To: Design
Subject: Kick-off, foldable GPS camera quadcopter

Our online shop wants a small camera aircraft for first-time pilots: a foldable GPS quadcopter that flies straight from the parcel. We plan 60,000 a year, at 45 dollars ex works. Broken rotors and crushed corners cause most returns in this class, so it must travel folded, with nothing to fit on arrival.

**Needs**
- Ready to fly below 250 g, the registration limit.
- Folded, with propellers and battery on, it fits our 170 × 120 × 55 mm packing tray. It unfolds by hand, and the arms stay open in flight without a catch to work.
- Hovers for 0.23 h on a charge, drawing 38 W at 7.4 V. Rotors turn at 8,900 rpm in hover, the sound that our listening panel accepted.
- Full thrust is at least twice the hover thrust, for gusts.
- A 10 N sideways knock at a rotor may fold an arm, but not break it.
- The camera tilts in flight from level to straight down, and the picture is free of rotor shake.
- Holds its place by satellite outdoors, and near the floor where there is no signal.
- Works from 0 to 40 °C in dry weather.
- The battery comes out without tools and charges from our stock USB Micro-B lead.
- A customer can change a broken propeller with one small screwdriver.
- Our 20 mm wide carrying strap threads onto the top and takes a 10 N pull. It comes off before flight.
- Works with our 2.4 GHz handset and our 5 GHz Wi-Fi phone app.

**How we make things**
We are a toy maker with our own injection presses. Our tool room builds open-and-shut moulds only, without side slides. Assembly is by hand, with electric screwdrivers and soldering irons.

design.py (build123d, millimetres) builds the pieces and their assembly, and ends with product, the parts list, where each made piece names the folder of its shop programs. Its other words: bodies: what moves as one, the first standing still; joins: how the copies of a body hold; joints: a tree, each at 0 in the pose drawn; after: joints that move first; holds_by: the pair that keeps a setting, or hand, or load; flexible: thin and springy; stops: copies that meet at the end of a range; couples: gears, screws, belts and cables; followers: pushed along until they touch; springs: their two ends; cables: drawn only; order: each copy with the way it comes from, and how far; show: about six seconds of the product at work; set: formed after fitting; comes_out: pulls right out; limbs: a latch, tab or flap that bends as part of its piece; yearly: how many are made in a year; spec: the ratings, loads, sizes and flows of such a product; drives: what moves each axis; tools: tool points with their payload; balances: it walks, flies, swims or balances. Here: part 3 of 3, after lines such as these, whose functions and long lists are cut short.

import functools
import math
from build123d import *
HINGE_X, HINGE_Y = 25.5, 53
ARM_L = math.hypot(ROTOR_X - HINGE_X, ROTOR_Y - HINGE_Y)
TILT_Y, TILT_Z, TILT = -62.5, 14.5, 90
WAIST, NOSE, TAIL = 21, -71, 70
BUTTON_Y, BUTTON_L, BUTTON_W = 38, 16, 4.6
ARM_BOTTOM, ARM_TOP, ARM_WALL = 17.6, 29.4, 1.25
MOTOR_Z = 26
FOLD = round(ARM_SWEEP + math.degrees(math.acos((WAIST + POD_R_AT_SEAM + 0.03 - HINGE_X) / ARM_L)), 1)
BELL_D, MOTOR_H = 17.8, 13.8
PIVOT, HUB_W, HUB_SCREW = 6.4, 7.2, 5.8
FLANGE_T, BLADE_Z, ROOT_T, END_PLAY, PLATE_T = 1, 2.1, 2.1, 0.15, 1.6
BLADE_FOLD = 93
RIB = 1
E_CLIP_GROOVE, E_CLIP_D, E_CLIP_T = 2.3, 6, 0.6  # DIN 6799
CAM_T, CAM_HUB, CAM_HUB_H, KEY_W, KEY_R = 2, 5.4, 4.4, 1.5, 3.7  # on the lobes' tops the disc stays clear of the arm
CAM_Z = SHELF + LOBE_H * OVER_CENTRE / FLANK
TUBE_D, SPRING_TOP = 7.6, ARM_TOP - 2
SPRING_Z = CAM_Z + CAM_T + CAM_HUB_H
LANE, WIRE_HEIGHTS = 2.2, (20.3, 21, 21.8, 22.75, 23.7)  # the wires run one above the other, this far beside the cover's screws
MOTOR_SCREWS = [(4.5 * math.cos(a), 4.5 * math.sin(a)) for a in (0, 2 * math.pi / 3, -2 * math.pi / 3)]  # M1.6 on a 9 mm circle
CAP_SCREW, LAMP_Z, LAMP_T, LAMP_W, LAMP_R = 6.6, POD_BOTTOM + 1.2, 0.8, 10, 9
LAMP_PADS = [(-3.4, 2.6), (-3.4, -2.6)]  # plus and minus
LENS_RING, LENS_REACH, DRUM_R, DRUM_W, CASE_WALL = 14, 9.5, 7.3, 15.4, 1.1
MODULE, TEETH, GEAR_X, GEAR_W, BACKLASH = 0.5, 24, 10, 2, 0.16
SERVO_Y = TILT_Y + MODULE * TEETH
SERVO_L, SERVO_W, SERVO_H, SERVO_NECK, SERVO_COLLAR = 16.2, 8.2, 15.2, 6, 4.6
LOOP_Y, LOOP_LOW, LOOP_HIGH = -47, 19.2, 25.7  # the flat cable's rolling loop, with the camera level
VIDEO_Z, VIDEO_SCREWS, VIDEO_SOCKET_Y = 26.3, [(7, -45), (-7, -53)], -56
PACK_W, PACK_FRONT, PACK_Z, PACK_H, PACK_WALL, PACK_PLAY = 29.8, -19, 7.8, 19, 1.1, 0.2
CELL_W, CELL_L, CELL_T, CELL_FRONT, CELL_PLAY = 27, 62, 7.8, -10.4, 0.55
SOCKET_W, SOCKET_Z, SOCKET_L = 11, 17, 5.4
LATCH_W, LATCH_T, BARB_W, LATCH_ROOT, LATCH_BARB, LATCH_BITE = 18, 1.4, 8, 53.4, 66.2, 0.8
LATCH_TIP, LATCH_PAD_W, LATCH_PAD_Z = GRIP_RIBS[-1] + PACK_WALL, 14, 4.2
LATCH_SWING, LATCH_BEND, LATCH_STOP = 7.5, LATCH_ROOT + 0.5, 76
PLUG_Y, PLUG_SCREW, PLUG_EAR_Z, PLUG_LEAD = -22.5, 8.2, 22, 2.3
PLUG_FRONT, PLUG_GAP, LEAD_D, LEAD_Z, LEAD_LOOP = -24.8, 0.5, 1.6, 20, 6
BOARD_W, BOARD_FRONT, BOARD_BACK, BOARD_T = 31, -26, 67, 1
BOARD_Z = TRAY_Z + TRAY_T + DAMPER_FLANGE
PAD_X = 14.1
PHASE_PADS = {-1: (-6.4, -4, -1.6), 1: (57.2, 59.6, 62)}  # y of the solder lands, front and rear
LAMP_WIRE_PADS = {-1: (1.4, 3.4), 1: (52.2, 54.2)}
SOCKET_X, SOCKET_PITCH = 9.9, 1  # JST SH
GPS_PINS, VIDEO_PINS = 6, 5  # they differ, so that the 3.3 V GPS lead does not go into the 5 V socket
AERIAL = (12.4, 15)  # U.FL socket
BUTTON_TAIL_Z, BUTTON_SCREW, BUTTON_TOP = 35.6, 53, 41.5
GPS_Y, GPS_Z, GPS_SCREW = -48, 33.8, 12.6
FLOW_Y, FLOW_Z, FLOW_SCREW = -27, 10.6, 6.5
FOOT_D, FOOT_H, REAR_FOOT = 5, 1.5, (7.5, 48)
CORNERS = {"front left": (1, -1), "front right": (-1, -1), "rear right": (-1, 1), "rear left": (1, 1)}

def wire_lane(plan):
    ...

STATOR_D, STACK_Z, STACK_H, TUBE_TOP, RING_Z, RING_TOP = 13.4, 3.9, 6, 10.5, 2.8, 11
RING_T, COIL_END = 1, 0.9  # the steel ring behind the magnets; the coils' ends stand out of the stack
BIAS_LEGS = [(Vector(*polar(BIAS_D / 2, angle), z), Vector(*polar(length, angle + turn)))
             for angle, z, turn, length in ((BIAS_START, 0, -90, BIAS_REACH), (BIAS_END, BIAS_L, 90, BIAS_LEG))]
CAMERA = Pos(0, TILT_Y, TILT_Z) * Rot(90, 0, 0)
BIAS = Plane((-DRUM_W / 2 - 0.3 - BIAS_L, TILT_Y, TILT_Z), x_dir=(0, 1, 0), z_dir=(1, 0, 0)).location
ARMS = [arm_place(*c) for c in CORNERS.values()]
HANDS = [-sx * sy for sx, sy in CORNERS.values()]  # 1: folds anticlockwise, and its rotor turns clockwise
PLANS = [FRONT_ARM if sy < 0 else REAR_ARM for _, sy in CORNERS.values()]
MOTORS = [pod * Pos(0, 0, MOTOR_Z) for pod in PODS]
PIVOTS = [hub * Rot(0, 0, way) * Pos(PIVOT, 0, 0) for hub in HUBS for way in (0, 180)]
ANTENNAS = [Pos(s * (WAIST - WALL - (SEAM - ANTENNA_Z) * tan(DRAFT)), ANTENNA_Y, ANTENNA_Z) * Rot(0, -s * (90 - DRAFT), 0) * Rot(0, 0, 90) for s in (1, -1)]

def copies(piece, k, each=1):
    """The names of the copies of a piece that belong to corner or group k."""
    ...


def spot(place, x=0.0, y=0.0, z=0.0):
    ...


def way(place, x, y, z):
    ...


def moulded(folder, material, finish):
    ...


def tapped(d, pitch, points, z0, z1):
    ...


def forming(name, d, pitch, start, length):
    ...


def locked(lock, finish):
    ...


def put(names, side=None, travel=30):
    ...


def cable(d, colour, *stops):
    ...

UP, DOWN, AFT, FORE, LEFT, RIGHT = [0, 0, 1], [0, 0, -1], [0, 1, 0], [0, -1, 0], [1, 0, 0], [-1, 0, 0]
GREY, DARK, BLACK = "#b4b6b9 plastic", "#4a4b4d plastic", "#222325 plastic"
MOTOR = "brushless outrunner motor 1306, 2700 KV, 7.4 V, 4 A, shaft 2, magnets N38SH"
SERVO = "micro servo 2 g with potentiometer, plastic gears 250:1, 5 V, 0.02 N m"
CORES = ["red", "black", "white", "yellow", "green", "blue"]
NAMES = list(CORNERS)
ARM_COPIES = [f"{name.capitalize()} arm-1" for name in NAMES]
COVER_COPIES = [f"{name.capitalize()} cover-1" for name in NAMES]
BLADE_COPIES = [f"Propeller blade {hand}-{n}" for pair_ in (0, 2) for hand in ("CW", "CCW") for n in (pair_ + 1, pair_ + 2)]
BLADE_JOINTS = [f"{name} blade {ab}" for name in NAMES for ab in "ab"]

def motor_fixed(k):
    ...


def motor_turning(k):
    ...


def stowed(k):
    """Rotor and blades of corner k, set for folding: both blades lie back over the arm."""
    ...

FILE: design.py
def arm_wires(k):
    """Two lamp leads, plus first, and three phases, from the pod through arm and knuckle. They lie on their lands, and are soldered from above."""
    (sx, sy), place, hand, body = CORNERS[NAMES[k]], ARMS[k], HANDS[k], f"{NAMES[k]} arm"
    on_arm = lambda s, t, z, ds, dt, dz: (body, spot(place, s, hand * t, z), way(place, ds, hand * dt, dz))
    inside = lambda x, y, z, dx, dy, dz: ("fuselage", (sx * x, y, z), (sx * dx, dy, dz))
    lane, top, wires = wire_lane(PLANS[k]), BOARD_Z + BOARD_T, []
    for i, (d, colour) in enumerate(((0.6, "red"), (0.6, "black"), (0.9, "black"), (0.9, "red"), (0.9, "white"))):
        z = WIRE_HEIGHTS[i]
        if i < 2:
            x, y = LAMP_PADS[i][0], -hand * LAMP_PADS[i][1]  # the lamp board lies face down, and isn't mirrored with the arm
            stops = [on_arm(ARM_L + x, y, LAMP_Z + LAMP_T, 0, 0, 1), on_arm(ARM_L + x - 2, y * 0.9, LAMP_Z + LAMP_T + 1.6, -1, -y / 10, -0.1),
                on_arm(ARM_L - 9.6, y * 0.4 + 0.3, z + 0.3 - 0.3 * i, -1, (lane - y) / 8, -0.1), on_arm(ARM_L - 15, lane, z, -1, 0, 0)]
        else:
            stops = [on_arm(ARM_L - 5.1, i - 3, MOTOR_Z + STACK_Z - COIL_END, 0, 0, -1), on_arm(ARM_L - 5.4, i - 3, MOTOR_Z, -0.4, 0, -1),
                on_arm(ARM_L - 9.6, (i - 3) * 0.7 + 0.4, z - 0.2, -1, 0.15, 0), on_arm(ARM_L - 16.5, lane, z, -1, 0, 0)]
        stops += [on_arm(9.5, lane, z, -1, 0, 0), on_arm(3.4, 3.4 + (sy < 0) * 0.3, z, -1, 0.6 if sy > 0 else 0.3, 0), on_arm(-1, 4.7, z, -1, -0.15, 0),
            on_arm(-5.4, 3, z + 0.4, -1, -0.7, 0.3)]
        pad = (*LAMP_WIRE_PADS[sy], *PHASE_PADS[sy])[i]
        if sy > 0:
            rise = HINGE_Y - 3.8 + 0.95 * i
            stops += [inside(17.4, rise, 28.5, 0, 0.1, 1), inside(17.3, (rise + pad) / 2, top + (1.4, 1.9, 2.3, 2.8, 3.3)[i], -0.3, 1, 0.2)]
        else:  # the three phases lie close together, so that their fields cancel at the compass
            x, high = (18.9, 18.9, 17.2, 18.1, 17.65)[i], (32, 32.7, 32, 32, 32.8)[i]
            stops += [inside(17.3, -HINGE_Y + 3.8 - 0.95 * i, 28.5, 0, 0, 1), inside(x, -HINGE_Y + 10, high, 0, 1, 0), inside(x, pad - 5, high, 0, 1, 0)]
        wires.append(cable(d, colour, *stops, inside(PAD_X, pad, top + d / 2, -1, 0.4, -0.3)))
    return wires


def battery_lead(side, colour):
    """From the connector in a half circle round the edges of tray and board to its land. The two leads make half a twist, which cancels their field."""
    def at(u):
        out, up = math.sin(math.pi * u), -math.cos(math.pi * u)
        r = LEAD_LOOP + side * LEAD_D / 2 * out
        return Vector(side * up * LEAD_D / 2 * (1 + u * u), PLUG_FRONT - r * out, LEAD_Z + LEAD_LOOP + r * up)

    stops = [("fuselage", at(k / 4), (at(k / 4 + 0.01) - at(k / 4 - 0.01)).normalized()) for k in range(5)]
    return cable(LEAD_D, colour, *stops, ("fuselage", (side * PLUG_LEAD, PLUG_Y, BOARD_Z + BOARD_T + LEAD_D / 2), (side * 0.3, 1, -0.4)))


def module_lead(pins, x0, y0, z0, x1):
    """The wires from a module on the camera bracket to a socket of the main board. Their arch gives room to plug them, and leaves the dampers free."""
    end = BOARD_Z + BOARD_T + 1.4
    arch = [(0, y0, z0, AFT), (0.1, y0 + 2.2, max(z0 + 2.2, 33), UP), (0.5, y0 + 4.5, 36.8, AFT), (0.9, y0 + 6.8, end + 2.3, DOWN), (1, y0 + 9.1, end, AFT),
        (1, BOARD_FRONT, end, AFT)]
    row = [(k - (pins - 1) / 2) * SOCKET_PITCH for k in range(pins)]
    return [cable(0.6, colour, *[("fuselage", (x + x0 + (x1 - x0) * u, y, z), heading) for u, y, z, heading in arch]) for x, colour in zip(row, CORES)]


def arm_steps(k):
    name = NAMES[k]
    return [{"group": f"{name} cap", "steps": [put(copies("Pod cap", k)), put(copies("Lamp lens", k), UP, 10), put(copies("Lamp board", k), UP, 10)]},
            {"group": f"{name} arm", "steps": [
                put([ARM_COPIES[k]]), put([*motor_fixed(k), *motor_turning(k)], UP), put(copies("Motor screw with nylon patch", k, 3), DOWN, 15),
                put([f"@{name} cap"], DOWN, 15), put(copies("Cap screw", k, 2), DOWN, 15), put(copies("Wire sleeve", k), DOWN, 10), put([COVER_COPIES[k]], DOWN, 10),
                put(copies("Cover screw", k, 2), DOWN, 15)]},
            put(copies("Hinge cam", k), UP, 20), put(copies("Hinge spring", k), UP, 20), put([f"@{name} arm"], UP),
            put(copies("Hinge clip", k), way(ARMS[k], 1, 0, 0), 10)]


def propeller_steps(k):
    return [{"group": f"{NAMES[k]} propeller", "steps": [put(copies("Hub base", k)), put(copies("Blade pin", k, 2), DOWN, 10), put(BLADE_COPIES[2 * k:2 * k + 2], UP, 10),
        put(copies("Hub plate", k), UP, 10)]},
            put([f"@{NAMES[k]} propeller"], UP, 15), put(copies("Hub screw with thread lock", k, 2), UP, 15)]


def spinning(turns):
    return {f"{name} rotor": -hand * 360 * turns for name, hand in zip(NAMES, HANDS)}


STOWED = {joint: angle for k in range(4) for joint, angle in stowed(k).items()}
BOARD_TOP = BOARD_Z + BOARD_T

product = {
    "name": "Foldable GPS camera quadcopter",
    "yearly": 60000,
    "pieces": {
        "Lower shell": moulded("lower_shell", "ABS", GREY),
        "Top shell": moulded("top_shell", "ABS", "#c6c8cb plastic"),
        "Nose surround": moulded("nose_surround", "ABS", GREY),
        "Top clip": moulded("top_clip", "PC", DARK),
        "Power button": moulded("power_button", "ABS", "#c6c8cb plastic"),
        "Board tray": moulded("board_tray", "ABS", BLACK),
        "Battery case": moulded("battery_case", "PC-ABS V0", GREY),
        "Battery lid": moulded("battery_lid", "PC-ABS V0", GREY),
        **{f"{name.capitalize()} {part}": moulded(f"{name} {part}".replace(" ", "_"), "PC-ABS", GREY) for name in NAMES for part in ("arm", "cover")},
        "Hinge cam": moulded("hinge_cam", "acetal (POM)", "#9a9c9f plastic"),
        "Hinge spring": {"folder": "hinge_spring", "material": "spring steel", "finish": "steel"},
        "Hinge pin": {"folder": "hinge_pin", "material": "cold-heading steel C10C", "finish": "nickel"},
        "Pod cap": moulded("pod_cap", "ABS", GREY),
        "Lamp lens": moulded("lamp_lens", "PC", "clear"),
        "Hub base": moulded("hub_base", "PA6-GF30", DARK),
        "Hub plate": moulded("hub_plate", "PA6-GF30", DARK),
        "Propeller blade CW": moulded("blade_cw", "PA6-GF30", DARK),
        "Propeller blade CCW": moulded("blade_ccw", "PA6-GF30", DARK),
        "Blade pin": {"folder": "blade_pin", "material": "cold-heading steel C10C", "finish": "nickel", "set": True},
        "Camera front": moulded("camera_front", "ABS", BLACK),
        "Camera back": moulded("camera_back", "ABS", BLACK),
        "Camera bracket": moulded("camera_bracket", "ABS", BLACK),
        "Camera clamp": moulded("camera_clamp", "ABS", BLACK),
        "Camera gear": moulded("camera_gear", "PA6", BLACK),
        "Servo gear": moulded("servo_gear", "acetal (POM)", "white plastic"),
        "Camera bias spring": {"folder": "camera_bias_spring", "material": "stainless spring steel 301", "finish": "steel", "flexible": True},
        "Heat spreader": {"folder": "heat_spreader", "material": "aluminium 5052-H32", "finish": "black anodised aluminium"},
        "Main board": {"folder": "main_board", "material": "FR4", "finish": "green"},
        "Lamp board": {"folder": "lamp_board", "material": "FR4", "finish": "green"},
        "Motor base": {"bought": MOTOR, "material": "aluminium", "finish": "aluminium", "grams": 1.1, "threads": tapped(1.6, 0.35, MOTOR_SCREWS, 0, 2.2)},
        "Motor stator": {"bought": MOTOR, "material": "silicon steel", "finish": "steel", "grams": 2.7},
        "Motor winding": {"bought": MOTOR, "material": "copper", "finish": "copper", "grams": 1.7},
        "Motor bearing": {"bought": MOTOR, "material": "bearing steel", "finish": "steel", "grams": 0.2},  # MR52ZZ, 2 x 5 x 2.5
        "Motor bell": {"bought": MOTOR, "material": "aluminium and steel", "finish": "aluminium", "grams": 4.5,
            "threads": tapped(1.6, 0.35, [(0, HUB_SCREW), (0, -HUB_SCREW)], MOTOR_H, MOTOR_H - 2.3)},
        "Motor magnets": {"bought": MOTOR, "material": "NdFeB", "finish": "nickel", "grams": 1.9},
        "Motor shaft": {"bought": MOTOR, "material": "stainless steel", "finish": "steel", "grams": 0.5},
        "Motor circlip": {"bought": MOTOR, "material": "spring steel", "finish": "blackened steel", "grams": 0.03},
        "Servo case": {"bought": SERVO, "material": "plastic", "finish": "blue plastic", "grams": 2},
        "Servo output": {"bought": SERVO, "material": "plastic", "finish": "white plastic", "grams": 0.2},
        "Camera module": {"bought": "camera module 1080p with M7 lens and flat cable, 3.3 V 0.3 W", "material": "glass and plastic", "finish": "#14161c plastic",
            "grams": 0.9},
        "Video module": {"bought": "5 GHz Wi-Fi video and optical-flow module with servo output, 5 V 1.5 W", "material": "FR4", "finish": "blue plastic", "grams": 2.8},
        "GPS module": {"bought": "GPS and compass module with 18 x 18 ceramic patch, 3.3 V 0.15 W", "material": "ceramic and FR4", "finish": "#c9a98b plastic",
            "grams": 7},
        "Flow camera": {"bought": "downward optical-flow camera module with window, 3.3 V 0.1 W", "material": "FR4", "finish": BLACK, "grams": 0.8},
        "Antenna": {"bought": "self-adhesive flexible antenna 2.4 and 5 GHz, 20 x 6, with coaxial lead", "material": "polyimide", "finish": BLACK, "grams": 0.2},
        "Cell": {"bought": "lithium polymer pouch cell 782762, 3.7 V, 1.3 Ah, 15 C", "material": "lithium polymer", "finish": "aluminium", "grams": 25},
        "Battery protection board": {"bought": "2S protection and USB charging board with thermistor and blade socket, 20 A", "material": "FR4", "finish": BLACK,
            "grams": 1.6},
        "Battery connector": {"bought": "four-blade battery connector, 20 A", "material": "plastic and copper alloy", "finish": BLACK, "grams": 0.9},
        "Wire sleeve": {"bought": "self-adhesive acetate cloth tape 6 x 0.13, one turn", "material": "fabric", "finish": "black rubber"},
        "Damper": {"bought": "silicone damping grommet 6 x 4 for a 4.4 hole", "material": "silicone", "finish": "blue rubber"},
        "Camera damper": {"bought": "hollow silicone bellows damper 6 x 4 for a 4.4 hole, 30 Shore A, 0.8 N/mm", "material": "silicone", "finish": "grey rubber"},
        "Thermal pad": {"bought": "silicone thermal pad 10 x 15 x 1, 30 Shore 00, tacky on both sides, 1.5 W/mK", "material": "silicone", "finish": "grey rubber"},
        "Foot": {"bought": f"FOOT {FOOT_D}x{FOOT_H}"},
        "Hinge clip": {"bought": f"DIN6799 {E_CLIP_GROOVE}"},
        **{f"{use} screw": forming("washer-head thread-forming screw 1.7 x 4", 1.7, 0.64, 0, 4) for use in ("Damper", "Gear")},
        "Cover screw": forming("countersunk thread-forming screw 1.4 x 5", 1.4, 0.5, 0.6, 5),
        "Motor screw with nylon patch": locked("a nylon locking patch", "zinc steel"),
        "Hub screw with thread lock": locked("pre-applied thread lock", "blackened steel"),
        **{f"{use} screw": {"bought": "TAPPING 1.7x6"} for use in ("Cap", "Tray", "Shell", "Clip", "Bracket")},
        **{f"{use} screw": {"bought": "TAPPING 1.4x4"} for use in ("Nose", "Flow camera", "Video module", "Spreader", "GPS", "Connector", "Button")},
    },
    "bodies": {
        "fuselage": ["Lower shell-1"],
        "battery": ["Battery case-1", "Battery lid-1", "Battery protection board-1", "Cell-1", "Cell-2"],
        "camera": ["Camera front-1", "Camera back-1", "Camera module-1", "Camera gear-1"],
        "servo output": ["Servo output-1", "Servo gear-1", "Gear screw-1"],
        **{f"{name} arm": [ARM_COPIES[k], COVER_COPIES[k], *motor_fixed(k), *copies("Hinge spring", k), *copies("Pod cap", k), *copies("Lamp lens", k),
            *copies("Lamp board", k), *copies("Wire sleeve", k),
                           *copies("Motor screw with nylon patch", k, 3), *copies("Cap screw", k, 2), *copies("Cover screw", k, 2)] for k, name in enumerate(NAMES)},
        **{f"{name} cam": copies("Hinge cam", k) for k, name in enumerate(NAMES)},
        **{f"{name} rotor": [*motor_turning(k), *copies("Hub base", k), *copies("Hub plate", k), *copies("Blade pin", k, 2), *copies("Hub screw with thread lock", k, 2)]
            for k, name in enumerate(NAMES)},
        **{joint: [copy] for joint, copy in zip(BLADE_JOINTS, BLADE_COPIES)},
    },
    "joins": [
        *[[f"Hinge pin-{k + 1}", "Lower shell-1", "press"] for k in range(4)],
        *[[f"Lamp lens-{k + 1}", f"Pod cap-{k + 1}", "glue"] for k in range(4)],
        *[[f"Wire sleeve-{k + 1}", ARM_COPIES[k], "glue"] for k in range(4)],  # bedded in hot-melt
        *[[f"Blade pin-{k + 1}", f"Hub plate-{k // 2 + 1}", "stake"] for k in range(8)],
        *[[f"Foot-{k + 1}", "Nose surround-1" if k < 2 else "Lower shell-1", "glue"] for k in range(4)],  # self-adhesive
        *[[f"Antenna-{k + 1}", "Lower shell-1", "glue"] for k in range(2)],  # self-adhesive
        ["Camera module-1", "Camera front-1", "glue"], ["Camera back-1", "Camera front-1", "glue"],
        ["Camera gear-1", "Camera front-1", "glue"],
        ["Battery lid-1", "Battery case-1", "weld"],  # by ultrasound
        ["Thermal pad-1", "Heat spreader-1", "glue"],  # tacky
        ["Cell-1", "Battery case-1", "glue"], ["Cell-2", "Cell-1", "glue"],  # double-sided tape
        ["Battery protection board-1", "Battery case-1", "glue"],
    ],

    "joints": [
        *[{"name": f"{name} fold", "type": "hinge", "on": "fuselage", "moves": f"{name} arm", "at": spot(ARMS[k], z=ARM_BOTTOM), "axis": [0, 0, HANDS[k]],
            "range": [0, FOLD],
           "after": stowed(k), "holds_by": [f"Hinge cam-{k + 1}", "Lower shell-1"]} for k, name in enumerate(NAMES)],
        *[{"name": f"{name} detent", "type": "slide", "on": f"{name} arm", "moves": f"{name} cam", "at": spot(ARMS[k], z=CAM_Z), "axis": UP,
            "range": [0, ARM_BOTTOM - CAM_Z - CAM_T]} for k, name in enumerate(NAMES)],
        *[{"name": f"{name} rotor", "type": "hinge", "on": f"{name} arm", "moves": f"{name} rotor", "at": spot(MOTORS[k]), "axis": UP} for k, name in enumerate(NAMES)],
        # A blade swings freely, and its load is the centrifugal force that holds it straight
        *[{"name": joint, "type": "hinge", "on": f"{NAMES[k // 2]} rotor", "moves": joint, "at": spot(PIVOTS[k], z=BLADE_Z), "axis": UP,
            "range": [-BLADE_FOLD, BLADE_FOLD], "holds_by": "load"} for k, joint in enumerate(BLADE_JOINTS)],
        {"name": "camera tilt", "type": "hinge", "on": "fuselage", "moves": "camera", "at": [0, TILT_Y, TILT_Z], "axis": LEFT, "range": [0, TILT]},
        {"name": "servo output", "type": "hinge", "on": "fuselage", "moves": "servo output", "at": [GEAR_X, SERVO_Y, TILT_Z], "axis": LEFT, "range": [-TILT, 0]},
        {"name": "battery", "type": "slide", "on": "fuselage", "moves": "battery", "at": [0, 25, PACK_Z], "axis": AFT, "range": [0, TAIL - PACK_FRONT], "comes_out": True,
         "after": {"battery latch": LATCH_SWING}, "holds_by": ["Battery case-1", "Lower shell-1"]},
    ],
    "limbs": [
        {"name": "battery latch", "of": "Battery case-1", "box": [[-LATCH_W / 2 - 0.5, LATCH_BEND, LATCH_PAD_Z - 1],
            [LATCH_W / 2 + 0.5, LATCH_TIP + 0.3, PACK_Z + LATCH_T + 0.5]],
         "at": [0, LATCH_BEND, PACK_Z + LATCH_T / 2], "axis": LEFT, "range": [0, LATCH_SWING]},
        {"name": "power button", "of": "Power button-1", "box": [[-3, BUTTON_Y - BUTTON_L / 2 - 1, BOARD_TOP], [3, BUTTON_SCREW - 3, BUTTON_TOP + 1]],
         "at": [0, BUTTON_SCREW - 3, BUTTON_TAIL_Z + RIB / 2], "axis": LEFT, "range": [0, 1.3]},
    ],
    "stops": [*[{"joint": f"{name} fold", "at": at, "between": [ARM_COPIES[k], "Lower shell-1"]} for k, name in enumerate(NAMES) for at in (0, FOLD)],
              *[{"joint": joint, "at": at, "between": [BLADE_COPIES[k], f"Hub base-{k // 2 + 1}"]} for k, joint in enumerate(BLADE_JOINTS)
                  for at in (-BLADE_FOLD, BLADE_FOLD)],
              {"joint": "battery", "at": 0, "between": ["Battery case-1", "Lower shell-1"]},
              {"joint": "battery latch", "at": LATCH_SWING, "between": ["battery latch", "Battery lid-1"]}],
    "couples": [{"follows": "servo output", "drive": "camera tilt", "ratio": -1, "between": ["Servo gear-1", "Camera gear-1"]}],
    "followers": [{"joint": f"{name} detent", "between": [f"Hinge cam-{k + 1}", "Lower shell-1"], "toward": -1} for k, name in enumerate(NAMES)],
    "springs": [*[{"copy": f"Hinge spring-{k + 1}", "from": [f"{name} cam", spot(ARMS[k], z=SPRING_Z)], "to": [f"{name} arm", spot(ARMS[k], z=SPRING_TOP)]}
        for k, name in enumerate(NAMES)],
                {"copy": "Camera bias spring-1", "from": ["fuselage", spot(BIAS, *sum(BIAS_LEGS[0], Vector()))],
                 "to": ["camera", spot(BIAS, *sum(BIAS_LEGS[1], Vector()))]}],
    "drives": [*[{"joint": f"{name} rotor", "by": [f"Motor stator-{k + 1}", f"Motor magnets-{k + 1}"], "rated": 0.009, "peak": 0.014, "speed": 84000}
        for k, name in enumerate(NAMES)],
               {"joint": "camera tilt", "by": ["Servo case-1", "Servo output-1"], "rated": 0.01, "peak": 0.02, "speed": 60}],
    "tools": [{"on": "Camera front-1", "at": [0, TILT_Y - LENS_REACH, TILT_Z], "payload_kg": 0}],
    "balances": True,
    # Supply rails
    #   VBAT 7.4 V, 5 A in hover, 16 A at peak: two cells in series, protection board, blade connector, a slack loop of two 20 AWG silicone wires to J1
    #   of the main board, with two electrolytic capacitors of 25 V behind it.
    #   +5V 1 A: converter U7, switched on by the power button and held by the flight controller; it feeds video module, servo and lamps.
    #   +3V3 0.6 A: regulator U8; it feeds flight controller, motor controllers, inertial unit, barometer, radio and GPS module.
    # Loads
    #   Motors 1 to 4, 4 A at peak: sensorless controllers U1 to U4, each with three half bridges (SiA449DJ over CSD16301Q2, 5 A steady, 20 A pulsed),
    #   and three 28 AWG wires from J11 to J14. They have no brake or encoder.
    #   Lamps, 20 mA each: switch Q37, two 32 AWG wires each from J21 to J24.
    #   GPS and compass, 3.3 V: J2, six wires. Video module, 5 V: J3, five wires; it passes on the servo's pulse (three wires) and reads both cameras (flat cables).
    #   Stop: the handset's stop key ends the throttle pulses, and all four bridges open; pulling the battery isolates the supply.
    "cables": [
        *[wire for k in range(4) for wire in arm_wires(k)],
        battery_lead(1, "red"), battery_lead(-1, "black"),
        *[cable(0.3, "grey", ("battery", (x, CELL_FRONT - 0.8, PACK_Z + PACK_WALL + (k + 0.5) * CELL_T), FORE),
            ("battery", (x, PACK_FRONT + SOCKET_L + 0.8, PACK_Z + PACK_WALL + (k + 0.5) * CELL_T), FORE)) for k in (0, 1) for x in (6, -6)],
        # GPS module, video module and servo
        *module_lead(GPS_PINS, 8, GPS_Y + 10, GPS_Z - 1.4, SOCKET_X), *module_lead(VIDEO_PINS, -6, -36, VIDEO_Z + 1.9, -SOCKET_X),
        *[cable(0.6, colour, ("fuselage", (x, SERVO_Y - SERVO_W / 2 + SERVO_L, 15), AFT), ("fuselage", (x, -35.2, 18.4), UP), ("fuselage", (x, -37.5, VIDEO_Z - 2), UP))
            for x, colour in zip((-2, -1, 0), CORES)],
        # The flat cables of both cameras; d is their thickness, simplified. The second winds 11.5 on the drum over the tilt, and its loop rolls 6 forward
        cable(0.3, "#c98a2b", ("fuselage", (1, FLOW_Y - 2, FLOW_Z + 1.8), FORE), ("fuselage", (5, -31.4, 17), UP), ("fuselage", (7, -31.4, 24.5), UP),
            ("fuselage", (7, -36, VIDEO_Z + 1.4), FORE)),
        cable(0.15, "#c98a2b", ("camera", spot(CAMERA, 0, 3.6, 0.2), way(CAMERA, 0, 1, -0.6)), ("camera", spot(CAMERA, 0, 6.3, -1.5), way(CAMERA, 0, 1, -0.6)),
            ("camera", spot(CAMERA, 0, 6.95, -3), way(CAMERA, 0, -0.2, -1)),
            ("fuselage", (0, LOOP_Y, LOOP_LOW), AFT), ("fuselage", (0, LOOP_Y + (LOOP_HIGH - LOOP_LOW) / 2, (LOOP_LOW + LOOP_HIGH) / 2), UP),
            ("fuselage", (0, LOOP_Y, LOOP_HIGH), FORE), ("fuselage", (0, VIDEO_SOCKET_Y, LOOP_HIGH), FORE)),
        # Coaxial leads of the radio's and the video module's antenna
        cable(0.8, "black", ("fuselage", (AERIAL[0] + 1.3, AERIAL[1], BOARD_TOP + 1), LEFT), ("fuselage", (18, AERIAL[1], 27), DOWN),
            ("fuselage", spot(ANTENNAS[0], 9, 0, 0.4), (0.4, -0.3, -1))),
        cable(0.8, "black", ("fuselage", (-10.5, -37.5, VIDEO_Z + 1.2), (-0.6, 1, 0)), ("fuselage", (-17.4, -27, 30.6), AFT),
            ("fuselage", (-17.6, -13, 30.6), AFT), ("fuselage", (-18.5, -8, 26.5), (0, 0.2, -1)), ("fuselage", spot(ANTENNAS[1], -9, 0, 0.4), (-0.4, 0.3, -1))),
    ],
    "order": [
        put(["Lower shell-1"]), put(copies("Hinge pin", 0, 4), DOWN),
        put(["Flow camera-1"], UP), put(copies("Flow camera screw", 0, 2), UP),
        put(["Antenna-1"], RIGHT, 8), put(["Antenna-2"], LEFT, 8),
        {"group": "camera", "steps": [put(["Camera front-1"]), put(["Camera module-1"], AFT, 15), put(["Camera back-1"], AFT, 15), put(["Camera gear-1"], LEFT, 10),
            put(["Camera bias spring-1"], RIGHT, 10)]},
        {"group": "camera unit", "steps": [
            put(["Camera bracket-1"]), put(copies("Camera damper", 0, 4), UP, 10), put(["Video module-1"], UP, 10), put(copies("Video module screw", 0, 2), UP, 10),
            put(["@camera"], DOWN, 20), put(["Servo case-1", "Servo output-1"], DOWN, 20), put(["Camera clamp-1"], DOWN, 15),
            put(copies("Bracket screw", 0, 2), DOWN, 15), put(["Servo gear-1"], LEFT, 10), put(["Gear screw-1"], LEFT, 10),
            put(["Thermal pad-1"], UP, 10), put(["Heat spreader-1"], UP, 20), put(copies("Spreader screw", 0, 2), UP, 10)]},
        {"put": ["@camera unit"], "path": [[0, 0, 4.2], [0, 3.4, 0], [0, 0, 30]]}, put(copies("Damper screw", 0, 4), UP),
        put(["Nose surround-1"], FORE), put(copies("Nose screw", 0, 2), DOWN),
        {"group": "tray", "steps": [put(["Board tray-1"]), put(["Battery connector-1"], DOWN, 15), put(copies("Connector screw", 0, 2), DOWN, 15)]},
        put(["@tray"], UP), put(copies("Tray screw", 0, 4), UP),
        {"group": "main board", "steps": [put(["Main board-1"]), put(copies("Damper", 0, 4), UP, 10)]},
        put(["@main board"], UP), put(copies("Damper screw", 1, 4), UP),
        # Each arm is pressed 1.8 down its pin, with 14 N, for the clip. With the arms fast and the top open, the wires are soldered and plugged
        *[step for k in range(4) for step in arm_steps(k)],
        put(["GPS module-1"], UP, 15), put(copies("GPS screw", 0, 2), UP, 15),
        {"group": "top", "steps": [
            put(["Top shell-1"]), put(["Top clip-1"], UP, 15), put(copies("Clip screw", 0, 2), DOWN, 15),
            put(["Power button-1"], DOWN, 15), put(["Button screw-1"], DOWN, 15)]},
        put(["@top"], UP), put(copies("Shell screw", 0, 6), DOWN),
        *[step for k in range(4) for step in propeller_steps(k)],
        put(copies("Foot", 0, 4), DOWN, 10),
        {"group": "battery", "steps": [put(["Battery case-1"]), put(["Cell-1"], UP), put(["Cell-2"], UP), put(["Battery protection board-1"], UP),
            put(["Battery lid-1"], UP, 10)]},
        put(["@battery"], AFT, 95),
    ],
    "show": [
        {"move": {**spinning(3), "camera tilt": TILT}, "seconds": 1.5, "steady": True},
        {"move": {**spinning(6), "camera tilt": 0}, "seconds": 1.5, "steady": True},
        {"move": {joint: angle + spinning(6).get(joint, 0) for joint, angle in STOWED.items() if "rotor" in joint}, "seconds": 0.5},
        {"move": {joint: angle for joint, angle in STOWED.items() if "blade" in joint}, "seconds": 0.7},
        {"move": {f"{name} fold": FOLD for name in NAMES}, "seconds": 1.2},
        {"move": {f"{name} fold": 0 for name in NAMES}, "seconds": 1},
        {"move": {joint: 0 for joint in BLADE_JOINTS}, "seconds": 0.5},
    ],
    "spec": {"grams": 230, "volts": 7.4, "watts": 38, "run_hours": 0.23, "rpm": 8900},
}
